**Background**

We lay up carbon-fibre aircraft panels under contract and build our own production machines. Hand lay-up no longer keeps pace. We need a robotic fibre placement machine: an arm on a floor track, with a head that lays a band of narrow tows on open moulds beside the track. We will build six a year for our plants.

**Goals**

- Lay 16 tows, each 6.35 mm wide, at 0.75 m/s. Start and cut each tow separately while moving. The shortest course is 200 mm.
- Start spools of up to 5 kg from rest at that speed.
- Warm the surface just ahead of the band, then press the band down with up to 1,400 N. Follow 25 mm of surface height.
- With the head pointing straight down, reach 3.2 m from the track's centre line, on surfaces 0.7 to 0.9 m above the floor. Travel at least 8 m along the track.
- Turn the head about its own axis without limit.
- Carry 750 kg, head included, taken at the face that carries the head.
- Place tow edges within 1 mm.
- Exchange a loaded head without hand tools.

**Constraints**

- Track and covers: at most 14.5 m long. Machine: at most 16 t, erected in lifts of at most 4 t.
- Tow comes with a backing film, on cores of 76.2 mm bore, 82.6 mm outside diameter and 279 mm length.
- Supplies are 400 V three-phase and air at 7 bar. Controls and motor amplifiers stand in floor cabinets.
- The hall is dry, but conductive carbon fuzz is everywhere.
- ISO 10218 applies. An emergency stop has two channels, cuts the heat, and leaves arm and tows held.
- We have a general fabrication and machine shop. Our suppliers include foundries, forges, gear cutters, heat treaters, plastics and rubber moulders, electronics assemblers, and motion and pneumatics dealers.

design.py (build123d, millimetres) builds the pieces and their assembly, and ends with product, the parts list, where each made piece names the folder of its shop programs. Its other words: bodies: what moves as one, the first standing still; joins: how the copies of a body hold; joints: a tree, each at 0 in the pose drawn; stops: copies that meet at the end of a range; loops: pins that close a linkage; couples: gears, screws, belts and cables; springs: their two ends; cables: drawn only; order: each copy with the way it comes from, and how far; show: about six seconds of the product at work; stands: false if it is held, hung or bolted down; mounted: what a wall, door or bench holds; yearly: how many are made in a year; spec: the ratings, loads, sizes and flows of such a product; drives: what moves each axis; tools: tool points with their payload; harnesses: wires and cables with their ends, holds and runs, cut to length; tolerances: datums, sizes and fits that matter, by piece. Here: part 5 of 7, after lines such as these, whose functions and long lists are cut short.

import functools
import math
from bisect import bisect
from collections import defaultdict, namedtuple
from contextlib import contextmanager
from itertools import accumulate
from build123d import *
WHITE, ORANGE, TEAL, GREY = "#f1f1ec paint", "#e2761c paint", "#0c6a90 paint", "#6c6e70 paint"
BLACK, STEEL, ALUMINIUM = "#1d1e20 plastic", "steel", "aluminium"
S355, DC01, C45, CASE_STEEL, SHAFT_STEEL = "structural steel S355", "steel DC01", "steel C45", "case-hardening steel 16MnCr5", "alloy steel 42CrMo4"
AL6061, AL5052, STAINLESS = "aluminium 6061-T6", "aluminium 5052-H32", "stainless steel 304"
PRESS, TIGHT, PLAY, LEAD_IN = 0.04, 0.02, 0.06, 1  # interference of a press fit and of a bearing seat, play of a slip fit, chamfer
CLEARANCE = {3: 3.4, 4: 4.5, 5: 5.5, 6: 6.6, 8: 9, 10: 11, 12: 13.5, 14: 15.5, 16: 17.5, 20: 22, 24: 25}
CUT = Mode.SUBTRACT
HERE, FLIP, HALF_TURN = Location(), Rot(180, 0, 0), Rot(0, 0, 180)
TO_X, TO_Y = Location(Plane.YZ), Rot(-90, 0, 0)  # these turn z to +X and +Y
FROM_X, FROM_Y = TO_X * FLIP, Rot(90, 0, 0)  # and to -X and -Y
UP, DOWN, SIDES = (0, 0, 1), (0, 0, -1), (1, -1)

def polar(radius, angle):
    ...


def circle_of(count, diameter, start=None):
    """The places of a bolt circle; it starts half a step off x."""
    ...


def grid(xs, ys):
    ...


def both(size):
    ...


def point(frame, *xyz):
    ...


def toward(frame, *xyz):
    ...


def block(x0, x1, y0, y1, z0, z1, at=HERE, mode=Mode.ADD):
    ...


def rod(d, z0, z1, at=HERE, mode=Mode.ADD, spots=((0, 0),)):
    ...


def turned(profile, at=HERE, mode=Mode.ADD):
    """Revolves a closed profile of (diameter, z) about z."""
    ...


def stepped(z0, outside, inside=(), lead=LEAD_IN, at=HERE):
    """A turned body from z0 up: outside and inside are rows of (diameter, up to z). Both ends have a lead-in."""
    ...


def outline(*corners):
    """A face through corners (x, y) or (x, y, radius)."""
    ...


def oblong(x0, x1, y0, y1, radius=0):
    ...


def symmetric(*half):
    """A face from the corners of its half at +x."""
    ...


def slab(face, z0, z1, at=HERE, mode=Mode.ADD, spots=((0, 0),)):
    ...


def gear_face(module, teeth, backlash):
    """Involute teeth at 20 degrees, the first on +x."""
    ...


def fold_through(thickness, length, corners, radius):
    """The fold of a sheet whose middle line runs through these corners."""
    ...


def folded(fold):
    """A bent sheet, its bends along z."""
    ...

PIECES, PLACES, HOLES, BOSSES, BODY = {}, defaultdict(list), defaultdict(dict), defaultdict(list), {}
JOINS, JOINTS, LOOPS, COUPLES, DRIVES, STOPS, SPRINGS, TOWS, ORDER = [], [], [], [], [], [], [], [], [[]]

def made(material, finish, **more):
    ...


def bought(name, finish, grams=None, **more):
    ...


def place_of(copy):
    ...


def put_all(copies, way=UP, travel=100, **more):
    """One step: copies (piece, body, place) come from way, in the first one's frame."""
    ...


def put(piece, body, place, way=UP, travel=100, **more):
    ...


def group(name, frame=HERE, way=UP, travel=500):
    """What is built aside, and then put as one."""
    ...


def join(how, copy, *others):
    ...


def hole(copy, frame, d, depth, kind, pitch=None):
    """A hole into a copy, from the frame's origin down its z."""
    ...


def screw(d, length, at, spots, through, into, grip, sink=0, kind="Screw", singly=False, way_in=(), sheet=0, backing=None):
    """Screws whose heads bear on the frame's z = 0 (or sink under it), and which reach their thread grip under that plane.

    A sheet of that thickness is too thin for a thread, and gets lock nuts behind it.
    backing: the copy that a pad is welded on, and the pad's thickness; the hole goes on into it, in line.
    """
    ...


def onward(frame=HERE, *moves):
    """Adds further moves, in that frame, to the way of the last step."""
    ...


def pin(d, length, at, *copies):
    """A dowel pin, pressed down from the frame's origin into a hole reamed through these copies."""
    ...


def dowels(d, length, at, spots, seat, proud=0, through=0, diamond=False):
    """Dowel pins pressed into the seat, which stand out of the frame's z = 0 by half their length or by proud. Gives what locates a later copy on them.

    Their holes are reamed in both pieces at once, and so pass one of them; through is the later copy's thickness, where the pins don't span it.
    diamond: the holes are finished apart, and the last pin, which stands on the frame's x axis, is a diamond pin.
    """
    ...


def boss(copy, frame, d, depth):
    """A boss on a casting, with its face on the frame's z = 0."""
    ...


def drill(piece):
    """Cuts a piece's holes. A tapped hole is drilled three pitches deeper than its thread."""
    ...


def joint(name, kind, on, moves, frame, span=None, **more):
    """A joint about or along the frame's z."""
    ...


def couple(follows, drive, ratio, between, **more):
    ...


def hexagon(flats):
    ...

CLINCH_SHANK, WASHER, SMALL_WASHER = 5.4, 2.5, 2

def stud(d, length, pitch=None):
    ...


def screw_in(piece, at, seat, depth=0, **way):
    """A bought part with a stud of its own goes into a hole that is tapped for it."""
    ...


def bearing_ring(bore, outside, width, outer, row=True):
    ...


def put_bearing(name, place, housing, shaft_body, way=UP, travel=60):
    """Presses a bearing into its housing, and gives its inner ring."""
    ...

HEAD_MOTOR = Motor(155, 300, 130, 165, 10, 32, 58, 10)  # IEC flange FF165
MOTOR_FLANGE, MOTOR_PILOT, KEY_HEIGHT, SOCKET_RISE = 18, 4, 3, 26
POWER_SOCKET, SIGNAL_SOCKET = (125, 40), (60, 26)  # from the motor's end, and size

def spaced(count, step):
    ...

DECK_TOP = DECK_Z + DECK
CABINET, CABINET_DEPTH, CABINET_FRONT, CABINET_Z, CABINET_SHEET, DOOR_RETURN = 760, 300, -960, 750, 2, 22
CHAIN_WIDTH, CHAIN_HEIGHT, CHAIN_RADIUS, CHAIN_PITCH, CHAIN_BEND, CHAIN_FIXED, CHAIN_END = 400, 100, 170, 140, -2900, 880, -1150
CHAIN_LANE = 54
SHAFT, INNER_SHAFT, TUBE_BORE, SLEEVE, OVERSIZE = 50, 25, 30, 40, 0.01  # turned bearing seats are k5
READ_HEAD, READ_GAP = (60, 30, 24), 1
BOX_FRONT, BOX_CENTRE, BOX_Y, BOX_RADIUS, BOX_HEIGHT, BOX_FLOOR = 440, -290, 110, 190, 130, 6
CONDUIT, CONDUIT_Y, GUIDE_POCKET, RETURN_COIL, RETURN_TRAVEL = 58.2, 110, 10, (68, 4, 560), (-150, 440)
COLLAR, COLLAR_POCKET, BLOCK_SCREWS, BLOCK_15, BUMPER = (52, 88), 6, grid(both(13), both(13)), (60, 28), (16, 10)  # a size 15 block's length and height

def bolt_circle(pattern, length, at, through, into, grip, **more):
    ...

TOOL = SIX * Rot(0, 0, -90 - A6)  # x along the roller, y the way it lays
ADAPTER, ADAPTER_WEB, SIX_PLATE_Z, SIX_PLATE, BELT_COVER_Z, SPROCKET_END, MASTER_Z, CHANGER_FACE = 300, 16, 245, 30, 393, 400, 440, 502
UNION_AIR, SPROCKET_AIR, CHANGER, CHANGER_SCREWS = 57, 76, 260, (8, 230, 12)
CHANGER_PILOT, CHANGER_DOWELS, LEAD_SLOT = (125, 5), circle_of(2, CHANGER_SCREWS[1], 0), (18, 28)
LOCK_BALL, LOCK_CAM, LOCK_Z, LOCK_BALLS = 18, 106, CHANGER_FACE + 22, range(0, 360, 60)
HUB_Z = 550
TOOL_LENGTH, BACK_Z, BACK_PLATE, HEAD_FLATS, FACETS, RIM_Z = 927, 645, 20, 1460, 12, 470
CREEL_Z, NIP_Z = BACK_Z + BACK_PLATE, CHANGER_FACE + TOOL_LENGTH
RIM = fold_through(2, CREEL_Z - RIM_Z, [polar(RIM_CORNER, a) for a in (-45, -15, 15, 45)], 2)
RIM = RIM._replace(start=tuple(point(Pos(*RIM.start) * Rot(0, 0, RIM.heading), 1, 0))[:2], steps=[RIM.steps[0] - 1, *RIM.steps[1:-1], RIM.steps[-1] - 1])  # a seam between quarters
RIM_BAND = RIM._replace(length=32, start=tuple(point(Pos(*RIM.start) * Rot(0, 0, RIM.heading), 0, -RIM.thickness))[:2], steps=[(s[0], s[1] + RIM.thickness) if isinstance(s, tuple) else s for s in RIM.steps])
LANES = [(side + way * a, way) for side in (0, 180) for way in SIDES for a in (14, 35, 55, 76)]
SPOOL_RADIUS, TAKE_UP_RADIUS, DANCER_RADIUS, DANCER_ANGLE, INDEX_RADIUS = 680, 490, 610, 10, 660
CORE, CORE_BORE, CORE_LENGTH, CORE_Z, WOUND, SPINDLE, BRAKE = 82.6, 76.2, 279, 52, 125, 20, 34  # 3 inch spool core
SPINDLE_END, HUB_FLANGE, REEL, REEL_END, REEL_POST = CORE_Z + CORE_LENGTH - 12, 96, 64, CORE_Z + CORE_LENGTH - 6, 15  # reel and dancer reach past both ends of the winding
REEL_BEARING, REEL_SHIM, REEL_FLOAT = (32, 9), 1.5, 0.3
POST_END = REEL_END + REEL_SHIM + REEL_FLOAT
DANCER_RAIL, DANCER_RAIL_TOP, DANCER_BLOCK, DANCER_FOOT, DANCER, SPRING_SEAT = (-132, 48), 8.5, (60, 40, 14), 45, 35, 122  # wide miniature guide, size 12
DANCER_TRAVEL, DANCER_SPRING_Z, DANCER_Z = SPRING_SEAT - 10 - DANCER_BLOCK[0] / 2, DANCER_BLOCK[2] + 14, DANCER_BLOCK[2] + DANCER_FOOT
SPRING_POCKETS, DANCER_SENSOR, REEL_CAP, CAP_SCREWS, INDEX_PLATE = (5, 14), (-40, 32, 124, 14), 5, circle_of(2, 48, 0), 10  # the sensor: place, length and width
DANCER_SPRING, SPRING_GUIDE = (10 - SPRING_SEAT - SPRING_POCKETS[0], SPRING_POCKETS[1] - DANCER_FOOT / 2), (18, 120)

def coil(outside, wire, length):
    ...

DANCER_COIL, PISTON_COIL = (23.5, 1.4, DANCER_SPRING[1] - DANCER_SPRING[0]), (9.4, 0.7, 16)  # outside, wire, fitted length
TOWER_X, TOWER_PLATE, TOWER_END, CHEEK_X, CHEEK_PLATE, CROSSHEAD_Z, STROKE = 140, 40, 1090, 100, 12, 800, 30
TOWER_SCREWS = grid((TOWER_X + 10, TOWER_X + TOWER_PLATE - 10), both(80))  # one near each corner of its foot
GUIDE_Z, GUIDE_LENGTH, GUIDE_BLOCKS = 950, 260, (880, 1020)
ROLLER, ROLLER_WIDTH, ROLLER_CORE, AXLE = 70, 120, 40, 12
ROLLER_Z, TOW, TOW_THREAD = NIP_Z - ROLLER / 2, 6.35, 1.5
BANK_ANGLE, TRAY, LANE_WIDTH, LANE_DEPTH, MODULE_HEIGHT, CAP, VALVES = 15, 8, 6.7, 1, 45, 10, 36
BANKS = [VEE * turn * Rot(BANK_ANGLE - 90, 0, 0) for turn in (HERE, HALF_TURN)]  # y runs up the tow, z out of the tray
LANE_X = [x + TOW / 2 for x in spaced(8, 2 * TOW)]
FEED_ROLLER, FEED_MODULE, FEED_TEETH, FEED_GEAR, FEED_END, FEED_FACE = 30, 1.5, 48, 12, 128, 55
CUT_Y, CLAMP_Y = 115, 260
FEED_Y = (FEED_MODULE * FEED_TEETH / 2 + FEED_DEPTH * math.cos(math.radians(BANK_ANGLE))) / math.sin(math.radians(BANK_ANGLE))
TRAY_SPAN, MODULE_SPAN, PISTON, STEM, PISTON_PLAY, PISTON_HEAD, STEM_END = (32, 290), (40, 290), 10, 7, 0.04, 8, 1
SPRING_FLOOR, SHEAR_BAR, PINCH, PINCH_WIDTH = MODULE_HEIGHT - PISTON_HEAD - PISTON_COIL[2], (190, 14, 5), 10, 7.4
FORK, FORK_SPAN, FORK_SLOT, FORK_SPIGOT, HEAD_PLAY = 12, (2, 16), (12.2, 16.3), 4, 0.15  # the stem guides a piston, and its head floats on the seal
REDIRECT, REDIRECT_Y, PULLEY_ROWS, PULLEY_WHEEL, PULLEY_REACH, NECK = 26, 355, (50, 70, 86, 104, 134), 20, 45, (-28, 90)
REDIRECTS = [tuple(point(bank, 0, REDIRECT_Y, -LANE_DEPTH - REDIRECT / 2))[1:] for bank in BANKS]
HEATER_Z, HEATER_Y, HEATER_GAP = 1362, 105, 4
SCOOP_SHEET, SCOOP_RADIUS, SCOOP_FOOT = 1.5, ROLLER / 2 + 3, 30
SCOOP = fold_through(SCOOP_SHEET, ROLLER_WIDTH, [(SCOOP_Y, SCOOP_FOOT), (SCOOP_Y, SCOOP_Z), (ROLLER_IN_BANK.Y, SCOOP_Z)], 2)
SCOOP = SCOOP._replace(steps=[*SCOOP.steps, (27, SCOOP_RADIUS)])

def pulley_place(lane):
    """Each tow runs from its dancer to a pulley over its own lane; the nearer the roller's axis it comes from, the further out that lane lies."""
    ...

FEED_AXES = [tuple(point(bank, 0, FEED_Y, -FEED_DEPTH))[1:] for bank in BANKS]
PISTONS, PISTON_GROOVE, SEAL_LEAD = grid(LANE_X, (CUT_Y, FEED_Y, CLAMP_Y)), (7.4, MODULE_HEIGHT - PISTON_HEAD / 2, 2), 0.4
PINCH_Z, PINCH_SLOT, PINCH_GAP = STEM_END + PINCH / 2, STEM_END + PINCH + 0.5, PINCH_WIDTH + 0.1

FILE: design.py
@bought("pinch roller 10 x 7, polyurethane tyre on two sealed ball bearings 3 x 7 x 3", "#d89020 plastic", 2)
def make_pinch_roller():
    half = PINCH_WIDTH / 2
    with BuildPart() as part:
        stepped(-half, [(4.5, 0.2 - half), (PINCH, half - 0.2), (4.5, half)], [(3, half)], 0)
    return part.part


@made("spring steel", STEEL)
def make_piston_spring():
    return coil(*PISTON_COIL)


@made("stainless steel 303", STEEL)
def make_feed_roller():
    with BuildPart() as part:
        stepped(-FEED_END, [(AXLE + OVERSIZE, -CHEEK_X), (15, -FEED_FACE), (FEED_ROLLER, FEED_FACE), (15, CHEEK_X), (AXLE + OVERSIZE, FEED_END)], lead=0.5)  # its face has a fine straight knurl
        drill("Feed roller")
    return part.part


@made(CASE_STEEL, STEEL)
def make_feed_gear():
    with BuildPart() as part:
        slab(gear_face(FEED_MODULE, FEED_TEETH, 0.08), 0, 6)
        rod(24, 0, FEED_GEAR + 3)
        rod(AXLE - 0.02, 0, FEED_GEAR + 3, mode=CUT)
        drill("Feed gear")
    return part.part


FEED_BEARING = 21
FEED_SEAT = FEED_BEARING - TIGHT


@bought("ball bearing 6801 2RS, 12 x 21 x 5", STEEL)
def make_feed_bearing_outer():
    return bearing_ring(AXLE, FEED_BEARING, 5, True)


@bought("ball bearing 6801 2RS, 12 x 21 x 5", STEEL)
def make_feed_bearing_inner():
    return bearing_ring(AXLE, FEED_BEARING, 5, False)


FEED_SERVO = "right-angle servo gear motor 230 V 750 W 5:1, 11 Nm, 600 rpm, with built-in amplifier and encoder"


@bought(FEED_SERVO, "#1c2a68 paint", 5200)
def make_feed_servo():
    with BuildPart() as part:
        slab(oblong(-42, 42, -52, 52, 8), 0, 8)
        stepped(4, [(66, 94)], lead=4)
        slab(oblong(-35, 35, -35, 35, 9), -220, -20, Pos(0, 0, 55) * TO_X)
        rod(26.1, 0, 41, mode=CUT)
        rod(41, 19.97, 30.03, mode=CUT)
        drill("Feed servo")
    return part.part


@bought(FEED_SERVO, STEEL, 200)
def make_feed_servo_output():
    with BuildPart() as part:
        stepped(1, [(26, 20), (40, 30), (26, 40)], [(AXLE - 0.02, 18), (0, 40)], 0.5)
    return part.part


GUARD_RADIUS, GUARD_HEIGHT, GUARD_FLOOR, GUARD_POCKET, GUARD_POCKETS = 44, 22, 3, 80, grid(both(FEED_MODULE * FEED_TEETH / 2), [0])


def guard_face():
    x = GUARD_POCKETS[0][0]
    ends = [Edge.make_three_point_arc((s * x, -GUARD_RADIUS), (s * (x + GUARD_RADIUS), 0), (s * x, GUARD_RADIUS)) for s in SIDES]
    return Face(Wire(ends + [Edge.make_line((-x, y), (x, y)) for y in both(GUARD_RADIUS)]))


@made("acetal (POM)", BLACK)
def make_gear_guard():
    with BuildPart() as part:  # keeps fingers and fuzz out of the feed gears
        slab(guard_face(), 0, GUARD_HEIGHT)
        rod(GUARD_POCKET, GUARD_FLOOR, GUARD_HEIGHT, mode=CUT, spots=GUARD_POCKETS)
        drill("Gear guard")
    return part.part


@made("hardened shaft steel", STEEL)
def make_cross_axle():
    with BuildPart() as part:
        rod(AXLE, *both(CHEEK_X))
        drill("Cross axle")
    return part.part


@made("acetal (POM)", "#e8e8e0 plastic")
def make_redirect_roller():
    half = TOW - 0.1
    with BuildPart() as part:
        turned([(AXLE + 0.1, -half), (30, -half), (30, -4), (REDIRECT, -4), (REDIRECT, 4), (30, 4), (30, half), (AXLE + 0.1, half)])
    return part.part


@made(AL6061, ALUMINIUM)
def make_axle_collar():
    with BuildPart() as part:
        stepped(0, [(16, 10)], [(AXLE - 0.03, 10)], 0.3)
    return part.part


ROLLER_AXLE = 20
ROLLER_BEARING = (ROLLER_AXLE, 32, 7)


@made("hardened shaft steel", STEEL)
def make_roller_axle():
    with BuildPart() as part:  # it lies in reamed holes of both cheeks, and slopes 5 minutes of arc at the bearings under the rated load
        rod(ROLLER_AXLE, *both(CHEEK_X + CHEEK_PLATE))
        drill("Roller axle")
    return part.part


@bought("ball bearing 6804 2RS, 20 x 32 x 7", STEEL)
def make_roller_bearing_outer():
    return bearing_ring(*ROLLER_BEARING, True)


@bought("ball bearing 6804 2RS, 20 x 32 x 7", STEEL)
def make_roller_bearing_inner():
    return bearing_ring(*ROLLER_BEARING, False)


@made(AL6061, ALUMINIUM)
def make_axle_spacer():
    with BuildPart() as part:  # holds the roller in the middle
        stepped(ROLLER_WIDTH / 2, [(23.5, CHEEK_X)], [(ROLLER_AXLE + 0.1, CHEEK_X)], 0.3)
    return part.part


@made(AL6061, ALUMINIUM)
def make_roller_core():
    half, (_, seat, width) = ROLLER_WIDTH / 2, ROLLER_BEARING
    with BuildPart() as part:
        stepped(-half, [(ROLLER_CORE, half)], [(seat - TIGHT, width - half), (25, half - width), (seat - TIGHT, half)], 0.4)
    return part.part


@made("silicone", "#e8a060 plastic")
def make_roller_tyre():
    with BuildPart() as part:
        stepped(-ROLLER_WIDTH / 2, [(ROLLER, ROLLER_WIDTH / 2)], [(ROLLER_CORE + 0.1, ROLLER_WIDTH / 2)], 0)
    return part.part


@made(AL6061, "#77746a paint")
def make_heater_shield():
    with BuildPart() as part:
        slab(symmetric((235, -20, 8), (235, 15, 8), (130, 35, 20)), 0, 8)
        drill("Heater shield")
    return part.part


@bought("infrared quartz heater 230 V 3000 W with thermostat and thermal fuse, and a silicone lead in a metal gland", ALUMINIUM, 900)
def make_heater():
    with BuildPart() as part:
        slab(outline((-50, 0), (35, 0), (35, 32, 5), (-10, 38, 3), (-50, 14, 3)), -85, 85, TO_X)
        slab(hexagon(20), 30, 42, Pos(60, 0, 16) * TO_Y)
        stepped(40, [(18, 55)], lead=2, at=Pos(60, 0, 16) * TO_Y)
        drill("Heater")
    return part.part


@bought("steatite insulating washer 5.5 x 24 x 4", "#e8e8e0 plastic", 5, material="ceramic")
def make_heater_spacer():
    with BuildPart() as part:
        stepped(0, [(24, HEATER_GAP)], [(CLEARANCE[5], HEATER_GAP)], 0.3)
    return part.part


def sprung(name, on, frame, travel, spring, seats, rest):
    """A slide along the frame's z that a spring holds against its stop."""
    joint(name, "slide", on, name, frame, (0, travel))
    SPRINGS.append({"copy": spring, "from": [on, seats[0]], "to": [name, seats[1]]})
    STOPS.append({"joint": name, "at": 0, "between": rest})


def retain(at, axle):
    """A large washer, screwed to an axle's end."""
    put("Large washer", BODY[axle], at)
    screw(10, 16, at * Pos(0, 0, WASHER), [(0, 0)], [], axle, WASHER, kind="Button screw")


def build_lane(n, angle, way, plate):
    under, spool, reel, dancer = TOOL * Pos(0, 0, CREEL_Z), f"spool {n}", f"take-up {n}", f"dancer {n}"
    behind = Pos(0, 0, -BACK_PLATE) * FLIP
    at = under * Rot(0, 0, angle + way * DANCER_ANGLE) * Pos(DANCER_RADIUS, 0)
    rail, carrier = put_all([("Dancer rail", "head", at), ("Dancer block", dancer, at)])
    screw(4, 10, at * Pos(0, 0, DANCER_RAIL_TOP), [(40 - SPRING_SEAT, 0)], [rail], plate, DANCER_RAIL_TOP, 4.5)
    screw(4, 35, at * behind, [(-SPRING_SEAT, 0)], [plate, rail], seat := put("Spring seat", "head", at * Pos(-SPRING_SEAT, 0)), BACK_PLATE + DANCER_RAIL_TOP)
    foot, foot_top = put("Dancer foot", dancer, at * Pos(0, 0, DANCER_BLOCK[2])), at * Pos(0, 0, DANCER_Z)
    screw(3, 40, foot_top, grid([14], both(14)), [foot], carrier, DANCER_FOOT, 8)
    screw_in("Dancer", foot_top, foot)
    along, aside, long, wide = DANCER_SENSOR
    sensor = put("Dancer sensor", "head", at * Pos(along, -way * aside))
    screw(4, 25, place_of(sensor) * Pos(0, 0, wide), grid(both(long / 2 - 7), [0]), [sensor], plate, wide)
    ends = [at * Pos(x, 0, DANCER_SPRING_Z) * side for x, side in zip(DANCER_SPRING, (TO_X, FROM_X))]
    for copy, end, depth in zip((seat, foot), ends, SPRING_POCKETS):
        hole(copy, end * Pos(0, 0, depth), DANCER_COIL[0] + 1, depth, "flat")
    hole(foot, at * Pos(DANCER_FOOT / 2, 0, DANCER_SPRING_Z) * TO_X, SPRING_GUIDE[0] + 1, DANCER_FOOT - SPRING_POCKETS[1], "through")
    spring, guide = put("Dancer spring", "head", ends[0], (0, 1, 0)), put("Spring guide", "head", ends[0], travel=200)
    screw(5, 25, ends[0] * FLIP * Pos(0, 0, 20 - SPRING_POCKETS[0]), [(0, 0)], [seat], guide, 20 - SPRING_POCKETS[0])
    bumper_at = at * Pos(DANCER_BLOCK[0] / 2 + 8, 0, DANCER_RAIL_TOP)
    screw(4, 25, bumper_at * Pos(0, 0, 10), [(0, 0)], [bumper := put("Bumper", "head", bumper_at), rail], plate, DANCER_RAIL_TOP + 10)
    sprung(dancer, "head", at * Pos(0, 0, 6) * FROM_X, DANCER_TRAVEL, spring, [list(e.position) for e in ends], [carrier, bumper])
    STOPS.append({"joint": dancer, "at": DANCER_TRAVEL, "between": [carrier, seat]})

    at = under * Rot(0, 0, angle) * Pos(SPOOL_RADIUS, 0)
    brake, spindle = put_all([("Spool brake", "head", at), ("Spindle", spool, at)])
    screw(8, 35, at * behind, grid([0], both(43)), [plate], brake, BACK_PLATE)
    ends = plug("sensor", sensor, "lead", (-25, -way * wide / 2, wide / 2), (0, -way, 0)), plug("brake", brake, "M8 3", (-56, 0, 12), (-1, 0, 0))
    lead(f"Dancer {n}", control_cable("+24V 0V POSITION", 0.14, 4, 0.05), *ends, place_of(sensor), (-23, -way * 38, 9), (-12, -way * 60, 11), label="")
    hub = join("press", put("Spool hub", spool, at, travel=300), spindle)
    post_at = under * Rot(0, 0, angle) * Pos(TAKE_UP_RADIUS, 0)
    screw(10, 35, post_at * behind, [(0, 0)], [plate], post := put("Take up post", "head", post_at), BACK_PLATE)
    put("Reel shim", "head", post_at, travel=POST_END + 5)
    with group(reel, post_at, travel=POST_END + 5):
        drum = put("Take up reel", reel, post_at)
        inners = [put_bearing("Reel bearing", post_at * Pos(0, 0, z), drum, "head", side, 20) for z, side in ((REEL_SHIM, DOWN), (REEL_END - REEL_BEARING[1], UP))]
    join("press", post, *inners)  # a sliding fit with retaining compound
    put("Reel shim", "head", post_at * Pos(0, 0, REEL_END))
    retain(post_at * Pos(0, 0, POST_END), post)
    put("Take up cap", reel, post_at * Pos(0, 0, REEL_END))
    screw(4, 16, post_at * Pos(0, 0, REEL_END + REEL_CAP), CAP_SCREWS, [], drum, REEL_CAP, kind="Button screw")
    put("Spool", spool, at * Pos(0, 0, CORE_Z), travel=300)
    lock = put("Spool lock", spool, at * Pos(0, 0, CORE_Z + CORE_LENGTH))
    for spot in circle_of(4, 46):
        hole(lock, place_of(lock) * Pos(*spot, 18), 6, 5, "blind")  # for a pin key, which holds it as its screw is turned
    screw(8, 45, at * Pos(0, 0, CORE_Z + CORE_LENGTH + 18), [(0, 0)], [], spindle, 30, kind="Button screw")
    joint(spool, "hinge", "head", spool, at * Pos(0, 0, 17))
    joint(reel, "hinge", "head", reel, post_at * Pos(0, 0, REEL_SHIM + REEL_BEARING[1] / 2))
    thread_tow(n, angle, way)


def tangent(a, b):
    """The line from wheel a to wheel b, each (centre, radius); a wheel that lies to its right has a negative radius. Gives both ends and the heading."""
    reach = Vector(b[0]) - Vector(a[0])
    heading = math.degrees(math.atan2(reach.Y, reach.X) - math.asin((b[1] - a[1]) / reach.length))
    return *(Vector(centre) + Vector(polar(radius, heading - 90)) for centre, radius in (a, b)), heading


def over_wheels(frame, *wheels):
    """Points and directions of a tow over wheels (body, centre, radius) in the frame's plane."""
    spans, marks = [tangent(a[1:], b[1:]) for a, b in zip(wheels, wheels[1:])], []
    for (body, centre, radius), before, after in zip(wheels, spans[:1] + spans, spans + spans[-1:]):
        turn = math.copysign(1, radius)
        wrap = turn * (turn * (after[2] - before[2]) % 360)
        count = math.ceil(abs(wrap) / 45)
        for heading in (before[2] + wrap * k / max(count, 1) for k in range(count + 1)):
            marks.append([body, point(frame, *(Vector(centre) + Vector(polar(radius, heading - 90)))), toward(frame, *polar(1, heading))])
    return marks


def thread_tow(n, angle, way):
    pulley, on = pulley_place(n - 1) * Pos(PULLEY_WHEEL / 2, 0, PULLEY_REACH - (PULLEY_WHEEL + TOW_THREAD) / 2), lambda d: way * (d + TOW_THREAD + 0.4) / 2
    wheels = ("head", polar(SPOOL_RADIUS, angle), on(WOUND)), ("head", polar(TAKE_UP_RADIUS, angle), -on(REEL)), (f"dancer {n}", polar(DANCER_RADIUS, angle + way * DANCER_ANGLE), on(DANCER))
    TOWS.append({"d": TOW_THREAD, "finish": BLACK, "through": over_wheels(TOOL * Pos(0, 0, pulley.position.Z), *wheels, ("slide", tuple(pulley.position)[:2], 0))})


def build_bank(n, bank):
    with group(f"bank {n}", TOOL, (1, 0, 0), 250):
        module = put("Tow module", "slide", bank)
        top = bank * Pos(0, 0, MODULE_HEIGHT)
        edge, bar_screws, bar_dowels = bank * Pos(0, CUT_Y), *(grid(both(x), [-SHEAR_BAR[1] / 2]) for x in (66, 87))
        located = dowels(5, 28, edge * Pos(0, 0, SHEAR_BAR[2]) * FLIP, bar_dowels, module, SHEAR_BAR[2] + TRAY)
        guide = located(put("Shear bar", "slide", edge * HALF_TURN, DOWN))
        screw(4, 40, top * Pos(0, CUT_Y) * HALF_TURN, bar_screws, [module], guide, MODULE_HEIGHT - SHEAR_BAR[2], 4.5)
        for piece, word, y, travel in (("Cutter", "cutter", CUT_Y, 4), ("Pinch piston", "pinch", FEED_Y, 2), ("Clamp piston", "clamp", CLAMP_Y, 2)):
            names = [f"{word} {2 * k + n}" for k in range(len(LANE_X))]
            springs = put_all([("Piston spring", "slide", bank * Pos(x, y, SPRING_FLOOR)) for x in LANE_X])
            rams = []
            for name, x in zip(names, LANE_X):
                with group(name, bank, travel=60):
                    rams.append(put(piece, name, bank * Pos(x, y) * HALF_TURN))
                    put("Piston seal", name, bank * Pos(x, y, PISTON_GROOVE[1]), travel=10)
                if word == "pinch":
                    with group(name + " fork", bank, DOWN, 30):
                        fork = join("press", put("Pinch fork", name, bank * Pos(x, y)), rams[-1])
                        hole(fork, bank * Pos(x, y, FORK_SPAN[1]), FORK_SPIGOT, FORK_SPAN[1] - PINCH_SLOT + 2, "ream")
                        put("Pinch roller", name, bank * Pos(x, y, PINCH_Z) * TO_X, (0, -1, 0))
                        pin(3, FORK, bank * Pos(x + FORK / 2, y, PINCH_Z) * TO_X, fork)
            gasket, strip = (put(piece, "slide", top * Pos(0, y)) for piece in ("Port gasket", "Port strip"))
            screw(4, 12, top * Pos(0, y, CAP), grid(both(25), both(12.5)), [strip], module, CAP, 4.5)
            valves = put("Valve bank", "slide", top * Pos(0, y, CAP))
            screw(5, 55, top * Pos(0, y, CAP + VALVES), grid(both(74), [3]), [valves, strip, gasket], module, CAP + VALVES)
            for name, x, spring, ram in zip(names, LANE_X, springs, rams):
                hole(strip, top * Pos(x, y, CAP), 4, CAP, "through")
                hole(gasket, top * Pos(x, y, CAP), 7, CAP, "through")
                sprung(name, "slide", bank * Pos(x, y, SPRING_FLOOR - 2) * FLIP, travel, spring, [point(bank, x, y, z) for z in (SPRING_FLOOR, MODULE_HEIGHT - PISTON_HEAD)], [ram, gasket])
                DRIVES.append({"joint": name, "by": [module, ram], "rated": 45, "peak": 85, "speed": 400})  # 7 and 12 bar on 10 mm, less the spring
        with group(f"tray {n}", bank, DOWN, 30):
            tray, back = located(put("Guide tray", "slide", bank)), edge * Pos(0, 0, -TRAY) * FLIP
            screw(4, 6, back, bar_screws, [tray], put("Shear bar", "slide", edge * Pos(0, 0, -LANE_DEPTH) * FLIP, DOWN), TRAY - LANE_DEPTH - SHEAR_BAR[2], kind="Button screw")
        screw(4, 16, back, grid(both(66), (40, -30, -165)), [tray], module, TRAY, kind="Button screw")
        roller = put("Feed roller", f"feed {n}", TOOL * Pos(0, *FEED_AXES[n - 1]) * TO_X * Rot(0, 0, (n - 1) * 180 / FEED_TEETH), (2 * n - 3, 0, 0))
    return module, roller


def build_slide():
    across, banks = TOOL * TO_X, [TOOL * bank for bank in BANKS]
    outward = {1: TO_X * Pos(0, 0, CHEEK_X + CHEEK_PLATE), -1: FROM_X * Pos(0, 0, CHEEK_X + CHEEK_PLATE)}

    def put_cheek(piece, s):
        with group(piece.lower(), TOOL, (s, 0, 0), 100):
            cheek, inners = put(piece, "slide", across * Pos(0, 0, s * (CHEEK_X + CHEEK_PLATE / 2) - CHEEK_PLATE / 2)), []
            for n, spot in enumerate(FEED_AXES):
                seat = TOOL * Pos(0, *spot) * outward[s] * Pos(0, 0, -CHEEK_PLATE)
                hole(cheek, seat * FLIP, FEED_SEAT, CHEEK_PLATE + 1, "ream")
                inners.append(put_bearing("Feed bearing", seat, cheek, f"feed {n + 1}", DOWN))
            for z in GUIDE_BLOCKS:
                at = TOOL * Pos(0, 0, z) * outward[s] * FLIP
                screw(4, 16, at * Pos(0, 0, CHEEK_PLATE), BLOCK_SCREWS, [cheek], put("Slide block", "slide", at * Pos(0, 0, CHEEK_X + CHEEK_PLATE - TOWER_X), DOWN), CHEEK_PLATE)
        return cheek, inners

    cheeks = {-1: put_cheek("Valve cheek", -1)}
    built = [build_bank(n + 1, bank) for n, bank in enumerate(banks)]
    scoop = put("Scoop", "slide", banks[0] * TO_X * Pos(0, 0, -SCOOP.length / 2), (-1, 0, 0))
    screw(4, 10, banks[0] * Pos(0, MODULE_SPAN[0] - SCOOP_SHEET) * FROM_Y, grid(spaced(3, 45), [SCOOP_FOOT - 8]), [scoop], built[0][0], SCOOP_SHEET, kind="Button screw")
    with group("compaction cylinder", TOOL, DOWN, 100):
        cylinder = put_all([(piece, body, TOOL * Pos(0, 0, CREEL_Z)) for piece, body in (("Compaction cylinder", "head"), ("Compaction piston", "slide"))])
        crosshead, axles = put("Crosshead", "slide", TOOL * Pos(0, 0, CROSSHEAD_Z)), []
        screw(12, 35, TOOL * Pos(0, 0, CROSSHEAD_Z + 20), [(0, 0)], [crosshead], cylinder[1], 20)
        for pulley in put_all([("Guide pulley", "slide", TOOL * pulley_place(k)) for k in range(len(LANES))]):
            hole(crosshead, place_of(pulley), 6, 11, "tap")
    for spot, s in zip(REDIRECTS, SIDES):
        at = across * Pos(*spot)
        with group(f"redirects {s}", at, travel=250):
            axles.append(put("Cross axle", "slide", at))
            join("press", put("Axle collar", "slide", at * Pos(0, 0, s * TOW / 2 - 8 * TOW) * FLIP), axles[-1])
            for x in sorted(s * x for x in LANE_X):
                put("Redirect roller", "slide", at * Pos(0, 0, x), travel=180)
            join("press", put("Axle collar", "slide", at * Pos(0, 0, s * TOW / 2 + 8 * TOW)), axles[-1])
    at = across * Pos(0, ROLLER_Z)
    with group("compaction roller", at, travel=250):
        core = put("Roller core", "roller", at)
        join("glue", put("Roller tyre", "roller", at, travel=130), core)  # silicone adhesive on a primer
        inners = [put_bearing("Roller bearing", at * turn * Pos(0, 0, ROLLER_WIDTH / 2 - ROLLER_BEARING[2]), core, "slide") for turn in (HERE, FLIP)]
        roller_axle = join("press", put("Roller axle", "slide", at, travel=200), *inners)  # a sliding fit with retaining compound
        for turn in (HERE, FLIP):
            put("Axle spacer", "slide", at * turn)
    joint("roller", "hinge", "slide", "roller", at)
    cheeks[1] = put_cheek("Drive cheek", 1)
    for s, (cheek, inners) in cheeks.items():
        for bank, (module, roller), inner, side in zip(banks, built, inners, (outward[s], outward[-s])):
            join("press", roller, inner)
            screw(6, 25, bank * Pos(0, 0, 22) * side, grid((92, 278), [0]), [cheek], module, CHEEK_PLATE)
        screw(8, 30, TOOL * Pos(0, 0, CROSSHEAD_Z + 10) * outward[s], grid((NECK[0] + 14, sum(NECK) / 2, NECK[1] - 14), [0]), [cheek], crosshead, CHEEK_PLATE)
        for axle, spot in zip(axles, REDIRECTS):
            screw(6, 25, TOOL * Pos(0, *spot) * outward[s], [(0, 0)], [cheek], axle, CHEEK_PLATE)
        hole(cheek, end := TOOL * Pos(0, 0, ROLLER_Z) * outward[s], ROLLER_AXLE, CHEEK_PLATE + 1, "ream")
        retain(end, roller_axle)
    gears = []
    for n, (_, roller) in enumerate(built):
        at = place_of(roller) * FLIP * Pos(0, 0, CHEEK_X + CHEEK_PLATE + 1)
        gears.append(join("press", put("Feed gear", f"feed {n + 1}", at), roller))
        pin(4, 20, at * Pos(0, 0, 10.5) * TO_Y * Pos(0, 0, 10), gears[-1], roller)
        joint(f"feed {n + 1}", "hinge", "slide", f"feed {n + 1}", place_of(roller))
    couple("feed 2", "feed 1", -1, gears[::-1])
    at = TOOL * Pos(0, ROLLER / 2, FEED_AXES[0][1]) * outward[-1] * Pos(0, 0, GUARD_HEIGHT)
    screw(4, 30, at, grid([0], both(GUARD_RADIUS - 8)), [put("Gear guard", "slide", at * FLIP, DOWN)], cheeks[-1][0], GUARD_HEIGHT)
    at = TOOL * Pos(0, *FEED_AXES[0]) * outward[1]
    servo = put_all([("Feed servo", "slide", at), ("Feed servo output", "feed 1", at)])
    join("press", servo[1], built[0][1])  # the hollow shaft's clamping hub
    screw(5, 16, at * Pos(0, 0, 8), grid(both(34), both(44)), servo[:1], cheeks[1][0], 8)
    DRIVES.append({"joint": "feed 1", "by": servo, "rated": 11, "peak": 30, "speed": 3600})  # 56 m of tow a minute
    at = TOOL * Pos(0, HEATER_Y, HEATER_Z)
    with group("heater", at, travel=100):
        shield = put("Heater shield", "slide", at)
        put_all([("Heater spacer", "slide", at * Pos(x, 0, 8)) for x in both(60)])
        screw(5, 20, at * FLIP, grid(both(60), [0]), [shield], put("Heater", "slide", at * Pos(0, 0, 8 + HEATER_GAP)), 8 + HEATER_GAP)
    for s, (cheek, _) in cheeks.items():
        screw(6, 20, at * Pos(0, 0, 8), [(s * (CHEEK_X + CHEEK_PLATE / 2), 0)], [shield], cheek, 8)
    return cylinder


def build_head():
    under, behind = TOOL * Pos(0, 0, CREEL_Z), TOOL * Pos(0, 0, BACK_Z) * FLIP
    with group("head", TOOL, travel=80):
        plate = put("Back plate", "head", TOOL * Pos(0, 0, BACK_Z))
        located = dowels(10, 32, behind, CHANGER_DOWELS, plate, 32 - BACK_PLATE)
        hub = located(put("Head hub", "head", TOOL * Pos(0, 0, HUB_Z), DOWN))
        bolt_circle(CHANGER_SCREWS, 45, under, [plate], hub, BACK_PLATE)
        located = dowels(10, 24, place_of(hub) * FLIP, CHANGER_DOWELS, hub, diamond=True)
        changer = located(put("Changer tool", "head", TOOL, DOWN))
        bolt_circle(CHANGER_SCREWS, 55, TOOL * Pos(0, 0, CHANGER_FACE) * FLIP, [changer], hub, HUB_Z - CHANGER_FACE, sink=14)
        for k, turn in enumerate((HERE, HALF_TURN)):
            with group(f"tower {k + 1}", TOOL, travel=100):
                tower = put("Tower plate", "head", TOOL * turn * TO_X * Pos(0, 0, TOWER_X))
                at = place_of(tower) * Pos(0, GUIDE_Z) * FLIP
                screw(4, 16, at * Pos(0, 0, 15), grid([0], spaced(5, 60)), [put("Slide rail", "head", at)], tower, 15, 5)
            screw(8, 35, behind * turn, TOWER_SCREWS, [plate], tower, BACK_PLATE)
        with group("slide", TOOL, travel=320):
            cylinder = build_slide()
        screw(8, 35, behind, grid(both(31), both(31)), [plate], cylinder[0], BACK_PLATE)
        joint("compaction", "slide", "head", "slide", TOOL * Pos(0, 0, GUIDE_Z), (-STROKE / 2, STROKE / 2))
        DRIVES.append({"joint": "compaction", "by": cylinder, "rated": 1557, "peak": 2300, "speed": 100})
        for n, (angle, way) in enumerate(LANES):
            build_lane(n + 1, angle, way, plate)
        for turn in (HERE, HALF_TURN):
            foot = put("Index plate", "head", at := under * turn * Pos(INDEX_RADIUS, 0))
            screw(8, 25, at * Pos(0, 0, INDEX_PLATE), grid((-88, 43), both(40)), [foot], plate, INDEX_PLATE)
            screw(12, 50, behind * turn, [(INDEX_RADIUS, 0)], [plate, foot], put("Index pin", "head", at * Pos(0, 0, INDEX_PLATE)), BACK_PLATE + INDEX_PLATE)
        wire_head(plate)
        latches = []
        for quarter in range(0, 360, 90):
            at = TOOL * Rot(0, 0, quarter) * Pos(0, 0, RIM_Z)
            with group(f"rim {quarter}", at, (1, 0, 0), 100):
                rim = put("Rim cover", "head", at)
                for face in (at * Rot(0, 0, facet) * TO_X * Pos(-3 * facet, 0, HEAD_FLATS / 2) for facet in both(30)):
                    nuts = put_all([("Clinch nut", "head", face * Pos(0, y) * FLIP) for y in (20, 44)], travel=30)
                    latches.append((face, nuts))
                    for nut in nuts:
                        hole(rim, place_of(join("press", nut, rim)), CLINCH_SHANK, RIM.thickness, "through")
            band = put("Rim band", "head", at * Pos(0, 0, RIM.length - RIM_BAND.length), (1, 0, 0))
            for facet, spots in ((-30, [-120]), (0, both(120)), (30, [120])):
                screw(6, 16, TOOL * Rot(0, 0, quarter + facet) * TO_X * Pos(0, 0, HEAD_FLATS / 2 + 2 * RIM.thickness), grid(spots, [BACK_Z + BACK_PLATE / 2]), [band, rim], plate, 2 * RIM.thickness, kind="Button screw")
        put("Head lid", "head", TOOL * Pos(0, 0, RIM_Z) * FLIP)
        for face, nuts in latches:
            latch = put("Draw latch", "head", face * Pos(0, 0, RIM.thickness))
            for nut in nuts:
                screw(4, 10, place_of(nut) * FLIP * Pos(0, 0, 14 + RIM.thickness), [(0, 0)], [latch], nut, 14, 9)
    unlocked = {f"Changer ball-{k + 1}": (*polar(-7, angle + 30), 0) for k, angle in enumerate(LOCK_BALLS)} | {"Changer cam-1": (0, 0, 22)}
    ORDER[-1][-1]["aside"] = {copy: list(Vector(point(TOOL, *move)) - TOOL.position) for copy, move in unlocked.items()}


# ---------------------------------------------------------------- The work: a mould with a curved skin on a windowed frame

MOULD, MOULD_SIZE, MOULD_EDGE, MOULD_DIP = Pos(-2520, -1300, 0), (2400, 3000), 885, 726


@bought("lay-up mould 2400 x 3000", "#333432 paint", 2400000, prop=True)
def make_mould():
    wide, long = (size / 2 for size in MOULD_SIZE)
    skin = lambda half, drop: Edge.make_three_point_arc((-half, MOULD_EDGE - drop), (0, MOULD_DIP - drop), (half, MOULD_EDGE - drop))
    under = lambda drop: Face(Wire([skin(wide, drop), *Wire.make_polygon([(wide, MOULD_EDGE - drop), (wide, 0), (-wide, 0), (-wide, MOULD_EDGE - drop)], close=False).edges()]))
    with BuildPart() as part:
        slab(oblong(30 - wide, wide - 30, -8, 8), 0, MOULD_EDGE, spots=grid([0], spaced(5, 725)))
        slab(oblong(-8, 8, 5 - long, long - 5), 0, MOULD_EDGE, spots=grid(spaced(4, 755), [0]))
        slab(oblong(-wide, wide, -long, long) - oblong(120 - wide, wide - 120, 120 - long, long - 120), 30, 50)
        slab(oblong(-260, 260, 180, 605, 110), *both(long), FROM_Y, CUT, grid(spaced(3, 755), [0]))
        slab(oblong(-215, 215, 180, 585, 100), *both(wide), TO_X, CUT, grid(spaced(4, 725), [0]))
        slab(under(8), *both(long), FROM_Y, Mode.INTERSECT)
        slab(under(0) - under(16), *both(long), FROM_Y)
        rod(110, wide - 70, wide + 25, TO_X, spots=grid(both(700), [MOULD_EDGE - 80]))  # lifting bosses
    return part.part


# ---------------------------------------------------------------- Boards, electrical units and cable holders

BOARD, SPACER, BOARD_SCREWS = (150, 90, 1.6), 20, grid(both(69), both(39))
STOP_PLUGS = {"J1": (-30, -32), "J2": (40, 30), "J3": (20, -32), "J4": (48, -32)}
VALVE_PLUGS = {"J1": (35, 34), "J2": (-42, -34), "J3": (0, -34), "J4": (42, -34)}
MOUNT, CRADLE, FEED_THROUGH, PANEL_SHEET, TIE_BAR = 12, 20, 28, 4, 40
CHAIN_LANES, BULKHEAD_X = spaced(7, CHAIN_LANE), spaced(7, 56)[:5]
PANEL_Y, PANEL_Z, BULKHEAD_Z, EARTH_X = CHAIN_FIXED + 200, 50, DECK_TOP + 72, CHAIN_WIDTH / 2 + 20
CABLE_STAND = fold_through(6, 60, [(70, 3), (0, 3), (0, 165), (70, 221)], 10)
CONDUIT_BRACKET = fold_through(6, 90, [(175, 3), (340, 3), (340, 75), (380, 140)], 8)
CONDUIT_SKEW, CLAMP_AXIS, CLAMP_TRUMPET = 18, 49, (110, 36)  # the wrist's clamp is turned toward the forearm; the height of its axis; radius and angle of its mouth


def board(name):
    long, wide, thick = BOARD
    with BuildPart() as part:
        slab(oblong(-long / 2, long / 2, -wide / 2, wide / 2), 0, thick)
        drill(name)
    return part.part


@made("FR4", "green")
def make_stop_board():
    return board("Stop board")


@made("FR4", "green")
def make_valve_board():
    return board("Valve board")


@bought("hexagon spacer M4 x 20, tapped at both ends", "brass", 8, material="brass")
def make_spacer():
    with BuildPart() as part:
        slab(hexagon(8), 0, SPACER)
        rod(4, 0, SPACER, mode=CUT)
    return part.part


def put_board(piece, at, walls, thickness, length):
    spacers = put_all([("Spacer", BODY[walls[0]], at * Pos(*spot)) for spot in BOARD_SCREWS])
    copy = put(piece, BODY[walls[0]], at * Pos(0, 0, SPACER))
    for spacer in spacers:
        screw(4, length, place_of(spacer) * FLIP * Pos(0, 0, thickness), [(0, 0)], walls, spacer, thickness)
        screw(4, 8, place_of(spacer) * Pos(0, 0, SPACER + BOARD[2]), [(0, 0)], [copy], spacer, BOARD[2])
    return copy


BOARD_BOX, BOARD_BOX_WALL, BOARD_BOX_SCREWS, GLAND_Z = (180, 160, 96), 4, grid(both(82), both(72)), 80
GLAND_STUD, GLAND_LENGTH, GLAND_SEAT = 8, 20, (28, 1)  # IEC 60423 threads; the spot face for an M20 gland


@bought("die-cast enclosure 180 x 160 x 100, IP66", "#8c9094 paint", 980, material="aluminium")
def make_board_box():
    (long, wide, high), wall = BOARD_BOX, BOARD_BOX_WALL
    with BuildPart() as part:  # keeps carbon fuzz off a valve board
        slab(oblong(-long / 2, long / 2, -wide / 2, wide / 2, 8), 0, high)
        block(*both(long / 2 - wall), *both(wide / 2 - wall), wall, high, mode=CUT)
        rod(14, 0, high, spots=BOARD_BOX_SCREWS)
        drill("Board box")
    return part.part

@bought("lid of the die-cast enclosure 180 x 160, with its gasket", "#8c9094 paint", 300, material="aluminium")
def make_board_box_lid():
    long, wide, _ = BOARD_BOX
    with BuildPart() as part:
        slab(oblong(-long / 2, long / 2, -wide / 2, wide / 2, 8), 0, BOARD_BOX_WALL)
        drill("Board box lid")
    return part.part


def gland(thread, cable_size):
    with BuildPart() as part:
        stepped(-GLAND_STUD, [(thread, 8), (thread + 2, GLAND_LENGTH)])
        for z in (0, 9):
            slab(hexagon(thread + 3), z, z + 4)
        rod(cable_size, -GLAND_STUD, GLAND_LENGTH, mode=CUT)
    return part.part


@bought("cable gland M20 x 1.5 for 7 to 13 mm, IP68", "zinc steel", 28, material="brass", threads=stud(20, GLAND_STUD, 1.5))
def make_mains_gland():
    return gland(20, HEAD_SUPPLY.d)


@bought("cable gland M16 x 1.5 for 5 to 10 mm, IP68", "zinc steel", 20, material="brass", threads=stud(16, GLAND_STUD, 1.5))
def make_data_gland():
    return gland(16, HEAD_DATA.d)


@bought("cable gland M12 x 1.5 for 3 to 7 mm, IP68", "zinc steel", 12, material="brass", threads=stud(12, GLAND_STUD, 1.5))
def make_small_gland():
    return gland(12, VALVE_CABLE)


@bought("screw-on cable tie mount", BLACK, 3, material="PA6")
def make_tie_mount():
    with BuildPart() as part:
        slab(oblong(-7, 17, -7, 7, 3), 0, MOUNT)
        block(8, 14, -7, 7, MOUNT - 5, MOUNT - 2.5, mode=CUT)
        drill("Tie mount")
    return part.part


@bought("heavy cable tie mount for a 13 mm strap", BLACK, 22, material="PA6")
def make_strap_mount():
    with BuildPart() as part:
        slab(oblong(-14, 28, -14, 14, 5), 0, CRADLE)
        block(10, 24, -14, 14, CRADLE - 9, CRADLE - 5, mode=CUT)
        drill("Strap mount")
    return part.part


@bought("earth terminal for 16 mm2, with a paint-piercing foot", "brass", 40, material="brass")
def make_earth_terminal():
    with BuildPart() as part:
        slab(oblong(-9, 24, -8, 8, 2), 0, 4)
        block(10, 24, -7, 7, 0, 18)
        drill("Earth terminal")
    return part.part


@made(AL6061, ALUMINIUM)
def make_tie_bar():
    with BuildPart() as part:
        block(*both(200), *both(TIE_BAR / 2), 0, TIE_BAR)
        drill("Tie bar")
    return part.part


@bought("heavy-duty feed-through housing size 16B with four modular inserts, 690 V 40 A", "#8c9094 paint", 380, material="aluminium")
def make_feed_through():
    with BuildPart() as part:
        slab(oblong(-22, 22, -57, 57, 5), 0, 5)
        slab(oblong(-19, 19, -43, 43, 5), *both(FEED_THROUGH))
        drill("Feed through")
    return part.part


@bought("modular connector block for energy chains, seven bays of size 16B, 690 V 40 A, on its foot", "#30343a plastic", 2100, material="PA6")
def make_supply_block():
    with BuildPart() as part:
        block(*both(EARTH_X + 10), -60, 0, 0, PANEL_SHEET)
        block(*both(CHAIN_WIDTH / 2), *both(8), 0, PANEL_Z + 46)
        slab(oblong(-19, 19, -43, 43, 5), *both(FEED_THROUGH), FROM_Y, spots=grid(CHAIN_LANES, [PANEL_Z]))
        block(0, EARTH_X + 10, *both(8), 0, 42)
        drill("Supply block")
    return part.part


@made(S355, ORANGE)
def make_bulkhead():
    with BuildPart() as part:
        slab(oblong(-230, 95, -70, 80, 5), 0, PANEL_SHEET)
        slab(oblong(-20, 20, -44, 44, 5), 0, PANEL_SHEET, mode=CUT, spots=grid(BULKHEAD_X, [0]))
        drill("Bulkhead")
    return part.part


@made(S355, WHITE)
def make_cable_stand():
    with BuildPart() as part:
        folded(CABLE_STAND)
        drill("Cable stand")
    return part.part


LOOP_TRAY, LOOP_ENDS, LOOP_POST, LOOP_POSTS = (880, 240, 4), (-25, 234), 100, [(-365, -180), (-310, 280), (395, 140), (415, -70)]  # outside, inside, thickness; angles


@made(STAINLESS, STEEL)
def make_loop_tray():
    outside, inside, thickness = LOOP_TRAY
    with BuildPart() as part:  # the cable loop of axis 1 glides on it
        stepped(0, [(outside, thickness)], [(inside, thickness)], 0)
        slab(outline((0, 0), *(polar(outside, angle) for angle in LOOP_ENDS[::-1])), 0, thickness, mode=CUT)
        fillet([edge for edge in part.edges().filter_by(Axis.Z) if edge.center().Y < -1], 12)
        drill("Loop tray")
    return part.part


@made(AL6061, ALUMINIUM)
def make_tray_post():
    with BuildPart() as part:
        stepped(0, [(25, LOOP_POST)], [(10, LOOP_POST)], 0)
    return part.part


@made(S355, "#c4c0a4 paint")
def make_conduit_bracket():
    with BuildPart() as part:
        folded(CONDUIT_BRACKET)
        drill("Conduit bracket")
    return part.part


@bought("conduit guide with spring seat and ball swivel, size 70", "#0c6a90 plastic", 900, material="PA6")
def make_conduit_guide():
    with BuildPart() as part:
        block(-70, 20, *both(55), 0, 12)
        turned([(RETURN_COIL[0] + 1.5, GUIDE_POCKET), (RETURN_COIL[0] + 1.5, 2), (128, 2), (128, 45), (100, 50), (100, 85), (126, 95), (126, 110), (116, 110), (90, 85), (76, 50), (CONDUIT + 4, 20), (CONDUIT + 4, GUIDE_POCKET)], Pos(0, 0, BOX_HEIGHT / 2) * TO_X)
        drill("Conduit guide")
    return part.part


@bought("conduit end clamp with trumpet and ball swivel, in which the conduit turns freely", "#0c6a90 plastic", 380, material="PA6")
def make_conduit_clamp():
    axis, (radius, angle), wall = Pos(0, 0, CLAMP_AXIS) * TO_X, CLAMP_TRUMPET, 4
    flare = Pos(CONDUIT / 2 + radius, -8) * ((Circle(radius) - Circle(radius - wall)) & outline((0, 0), polar(2 * radius, 180), polar(2 * radius, 180 + angle)))
    with BuildPart() as part:
        block(*both(16), *both(32), 0, CLAMP_AXIS)
        stepped(-20, [(70, -16), (86, 16), (70, 20)], at=axis)
        turned([(0, -20), (CONDUIT + wall, -20), (CONDUIT + wall, -8), (CONDUIT, -8), (CONDUIT, 20), (0, 20)], axis, CUT)
        add(axis * Solid.revolve((Plane.XZ * flare).face(), 360, Axis.Z))
        drill("Conduit clamp")
    return part.part


def cased(name, long, wide, high):
    """A unit in its case, with a fixing lug at each end."""
    with BuildPart() as part:
        slab(oblong(-long / 2, long / 2, -wide / 2, wide / 2, 6), 0, high)
        slab(oblong(-long / 2 - 22, long / 2 + 22, -12, 12, 6), 0, 5)
        drill(name)
    return part.part


def put_cased(piece, size, at, seat):
    screw(6, 16, at * Pos(0, 0, 5), grid(both(size[0] / 2 + 12), [0]), [copy := put(piece, BODY[seat], at)], seat, 5, singly=True)
    return copy


ENCODER_HUB, CONTROLLER, AIR_UNIT, ENCODER_PANEL = (140, 70, 45), (220, 150, 70), (200, 130, 70), (380, 170, 25)


@bought("encoder hub 24 V 12 W, eight channels, IP67", "#3c4448 plastic", 520, material="PA6")
def make_encoder_hub():
    return cased("Encoder hub", *ENCODER_HUB)


@bought("encoder hub 24 V 12 W, nine M12 ports and an M17 inlet, on its panel", WHITE, 2100, material="aluminium")
def make_encoder_panel():
    long, wide, high = ENCODER_PANEL
    with BuildPart() as part:
        slab(oblong(-long / 2, long / 2, -wide / 2, wide / 2, 10), 0, high)
        slab(oblong(-2, 2, -50, 35), high - 4, high, mode=CUT, spots=grid(spaced(5, 62), [0]))
        drill("Encoder panel")
    return part.part


@bought("head controller 24 V 5 A, IP65, with Ethernet, fuses and a 230 V 16 A heater power stage", "#3c4448 plastic", 2400, material="PA6")
def make_head_controller():
    return cased("Head controller", *CONTROLLER)


BANK_OUTLETS, OUTLET_LENGTH = ((-22, -46), (15, 35, 55)), 12  # on the air unit's end: a column for each bank, a fitting for each row of valves


@bought("air unit 24 V 8 W: filter, 2:1 booster, three proportional regulators, and a 12 bar manifold with six G1/8 fittings for 8 mm hose", ALUMINIUM, 3600, material="aluminium")
def make_air_unit():
    case = cased("Air unit", *AIR_UNIT)
    with BuildPart() as part:
        add(case)
        for spot in grid(*BANK_OUTLETS):
            stepped(-1, [(15, OUTLET_LENGTH)], [(5, OUTLET_LENGTH)], 0.5, Pos(-AIR_UNIT[0] / 2, *spot) * FROM_X)
    return part.part


@bought("holder for the teach pendant", BLACK, 420, material="PA6")
def make_pendant_holder():
    with BuildPart() as part:
        slab(oblong(-55, 55, -105, 105, 10), 0, 50)
        slab(oblong(-45, 45, -60, 115, 6), 6, 50, mode=CUT)
        drill("Pendant holder")
    return part.part


@bought("magnetic drain plug M24 x 3", "brass", 90, material="brass", threads=stud(24, 12))
def make_drain_plug():
    with BuildPart() as part:  # at the bottom of the elbow's gear room
        rod(24, -12, 0)
        slab(hexagon(32), 0, 8)
    return part.part


# ---------------------------------------------------------------- Cables, and how a harness is written

Cable = namedtuple("Cable", "kind d cores")  # cores: (net, colour, amps)
Node = namedtuple("Node", "name entry at way")  # a plug or a hold: where the free length starts, and its heading


def servo_cable(section, d, amps):
    phases = [(net, colour, amps) for net, colour in zip("UVW", ("brown", "black", "grey"))]
    return Cable(f"4x{section}+2x1 screened robot cable 1000 V, orange", d, [*phases, ("PE", "green-yellow", 0), ("BRAKE+", "white 1 mm2", 1.3), ("BRAKE-", "blue 1 mm2", 1.3)])


def control_cable(nets, section, d, amps, colour="grey"):
    colours = "white brown green yellow grey pink blue red black violet".split()
    return Cable(f"{len(nets.split())}x{section} screened robot cable, twisted pairs, {colour}", d, [(net, c, amps if "V" in net else 0.05) for net, c in zip(nets.split(), colours)])


def mains_cable(amps):
    return Cable("3x4 robot cable 600 V, black", 11, [("L1", "brown", amps), ("L2", "blue", amps), ("PE", "green-yellow", 0)])


def bus_cable(encoders, scales):
    """To a 12 W hub and all that it feeds. The arm's 3.4 A lose 0.7 V over 14 m."""
    amps = 0.5 + encoders * FEEDBACK.cores[0][2] + scales * SCALE_CABLE.cores[0][2]
    return Cable("2x2.5+4x0.25 screened robot cable, twisted pairs, green", 10, [(net, colour, amps) if "V" in net else (net, colour + " 0.25 mm2", low) for net, colour, low in FEEDBACK.cores])


DATA = "+24V 0V TX+ TX- RX+ RX-"
MAIN_POWER, WRIST_POWER, HEAD_POWER = servo_cable(10, 17, 29), servo_cable(6, 14, 22), servo_cable(4, 12, 17)
FEEDBACK, SCALE_CABLE, HEAD_DATA = control_cable(DATA, 0.25, 7, 0.5, "green"), control_cable(DATA, 0.14, 6, 0.1, "blue"), control_cable(DATA, 0.5, 8, 1)
VALVE_CABLE, TRUNK = 6, 66  # across
HEATER_AMPS, FEED_AMPS = 13, 4
HEAD_SUPPLY = Cable("5x4 robot cable 600 V, black", 13, [*mains_cable(HEATER_AMPS + FEED_AMPS).cores, ("+24V", "black", 5), ("0V", "grey", 5)])
EARTH = Cable("1x10 flexible earth lead, green-yellow", 6, [("PE", "green-yellow", 0)])
HOSE, THIN_HOSE = Cable("PU hose 12x8, blue", 12, []), Cable("PU hose 8x5, braided, 20 bar at 60 C, red", 8, [])
HEATER_LEAD = mains_cable(HEATER_AMPS)._replace(kind="3x2.5 silicone cable 500 V, 180 C", d=8.5)
TRACK_BUS, COLUMN_BUS, ARM_BUS = bus_cable(2, 1), bus_cable(4, 2), bus_cable(5, 4)
PLUG_LENGTH = {"M40": 90, "M23": 64, "M17": 52, "M12": 40, "M8": 30, "heavy-duty": 60}
HARNESSES = []


def plug(name, copy, by, at, out, frame=None, row=(0, 1, 0)):
    """A socket or terminal of a bought unit, in its own frame."""
    frame = frame or place_of(copy)
    row = row if abs(Vector(row).dot(Vector(out))) < 0.1 else (0, 0, 1)
    entry = {"on": copy, "by": by, "at": point(frame, *at), "out": toward(frame, *out), "row": toward(frame, *row), "keyed": "coding ring and label"}
    return Node(name, entry, Vector(entry["at"]) + Vector(entry["out"]) * PLUG_LENGTH.get(by.split()[0], 0), Vector(entry["out"]))


def board_plug(copy, ref, spots, **more):
    return Node(ref, {"board": copy, "ref": ref, "keyed": "label", **more}, Vector(point(place_of(copy), *spots[ref], 18)), Vector(toward(place_of(copy), *UP)))


def motor_plugs(name, copy, m, power_out, signal_out):
    """The sockets swivel, so each plug may leave its own way."""
    mouth = lambda socket, out: tuple(Vector(0, m.square / 2 + SOCKET_RISE, m.length - socket[0]) + Vector(out) * socket[1] / 2)
    return plug(name, copy, "M23 6" if m == HEAD_MOTOR else "M40 6", mouth(POWER_SOCKET, power_out), power_out), plug(name + " encoder", copy, "M17 6", mouth(SIGNAL_SOCKET, signal_out), signal_out)


def scale_plug(axis, side):
    return plug(f"scale {axis}", f"Read head-{axis}", "M12 6", (side * READ_HEAD[0] / 2, 0, READ_HEAD[2] / 2), (side, 0, 0))


def facing(at, normal, along):
    z = Vector(normal).normalized()
    return Location(Plane(at, Vector(along) - z * z.dot(Vector(along)), z))


def tie(name, seat, frame, bundle, cast=0, heavy=False, way_in=(), sheet=0):
    """Screws a mount to the seat, on a cast boss that deep, and ties a bundle of that diameter along the frame's x."""
    piece, high, bridge, d, lengths, sink = ("Strap mount", CRADLE, 17, 8, (20, 30), 10) if heavy or bundle > 24 else ("Tie mount", MOUNT, 11, 5, (12, 16), 7)
    if cast:
        boss(seat, frame, 3 * bridge, cast)
    mount = put(piece, BODY[seat], frame, travel=30)
    onward(*way_in)
    screw(d, lengths[sheet > 0], frame * Pos(0, 0, high), [(0, 0)], [mount], seat, high, sink, way_in=way_in, sheet=sheet)
    entry = {"tie": mount, "at": point(frame, bridge, 0, high + bundle / 2), "along": toward(frame, 1, 0, 0)}
    return Node(name, entry, Vector(entry["at"]), Vector(entry["along"]))


def breakout(name, frame, at, along):
    entry = {"at": point(frame, *at), "along": toward(frame, *Vector(along).normalized())}
    return Node(name, entry, Vector(entry["at"]), Vector(entry["along"]))


def gripped(name, copy, frame):
    """A hold by a piece that closes round the cable, which passes along the frame's z."""
    entry = {"by": copy, "at": list(frame.position), "along": toward(frame, *UP)}
    return Node(name, entry, Vector(entry["at"]), Vector(entry["along"]))


def put_gland(name, piece, at, seat, wall, inward=False):
    return gripped(name, screw_in(piece, at, seat, wall), at * Pos(0, 0, (GLAND_LENGTH - GLAND_STUD) / 2) * (FLIP if inward else HERE))


def while_open(copy, *nodes):
    """These are plugged or tied right after that copy is put, while a hand still reaches them."""
    for node in nodes:
        node.entry["after"] = copy


def last_put():
    return ORDER[-1][-1]["put"][0]


def harness(name):
    """Starts a harness; it is laid after the last step that puts one of its holders."""
    HARNESSES.append({"name": name, "ends": {}, "holds": {}, "runs": [], "cables": []})


def run(start, end, frame=HERE, *through, **how):
    """A run along a smooth curve through points of that frame."""
    points = [start.at, *(Vector(point(frame, *p)) for p in through), end.at]
    curve = Edge.make_spline(points, [start.way, end.way if "along" in end.entry else -end.way], scale=False)
    count = min(round(curve.length / 70) + 1, 30)
    way = [IN_CHAIN] if "chain" in how else [round(curve.length), *(list(curve @ (k / count)) for k in range(1, count))]
    HARNESSES[-1]["runs"].append({"via": [start.name, *way, end.name], **how})
    HARNESSES[-1]["after"] = last_put()
    for node in (start, end):
        HARNESSES[-1]["holds" if "along" in node.entry else "ends"][node.name] = node.entry


def cable(kind, start, end, label=None):
    """A cable from plug to plug, on the next free pins of each."""
    cables = HARNESSES[-1]["cables"]
    first = [1 + sum(len(c.get("cores", ())) for c in cables if node.name in (c["from"], c["to"])) for node in (start, end)]
    cores = [[f"{end.name if label is None else label} {net}".strip(), *(str(pin + k) for pin in first), colour, amps] for k, (net, colour, amps) in enumerate(kind.cores)]
    cables.append({"kind": kind.kind, "d": kind.d, "from": start.name, "to": end.name, **({"cores": cores} if cores else {})})


def flying_leads(kind, size, start, end):
    """The cores of that kind of cable, as single wires."""
    HARNESSES[-1]["wires"] = [[f"{end.name} {net}", f"{start.name}.{k + 1}", f"{end.name}.{k + 1}", f"{size} {colour}", amps] for k, (net, colour, amps) in enumerate(kind.cores)]


def lead(name, kind, start, end, *way, label=None, **how):
    """One cable between two units."""
    harness(name)
    run(start, end, *way, **how)
    cable(kind, start, end, label)


def earth(name, start, seat, at, *way):
    """Bonds a piece to a unit's earth, at a terminal of its own."""
    screw(6, 12, at * Pos(0, 0, 4), [(0, 0)], [terminal := put("Earth terminal", BODY[seat], at, travel=30)], seat, 4)
    lead(name, EARTH, start, plug("terminal", terminal, "screw", (24, 0, 10), (1, 0, 0)), *way, label="")


# ---------------------------------------------------------------- Wiring of bed and carriage

CHAIN_TIE = CHAIN_END + 112
IN_CHAIN = round(CHAIN_FIXED + CHAIN_TIE - 2 * CHAIN_BEND + math.pi * CHAIN_RADIUS) + 120
CABINET_BACK = Pos(0, CABINET_FRONT + CABINET_DEPTH - CABINET_SHEET, CABINET_Z) * FROM_Y


def feed_through(name, at, panel):
    """Gives its two sockets."""
    screw(4, 10, at * Pos(0, 0, 5), grid([0], both(51.5)), [copy := put("Feed through", BODY[panel], at, travel=60)], panel, 5)
    return [plug(name, copy, "heavy-duty 18", (0, 0, s * FEED_THROUGH), (0, 0, s)) for s in SIDES]
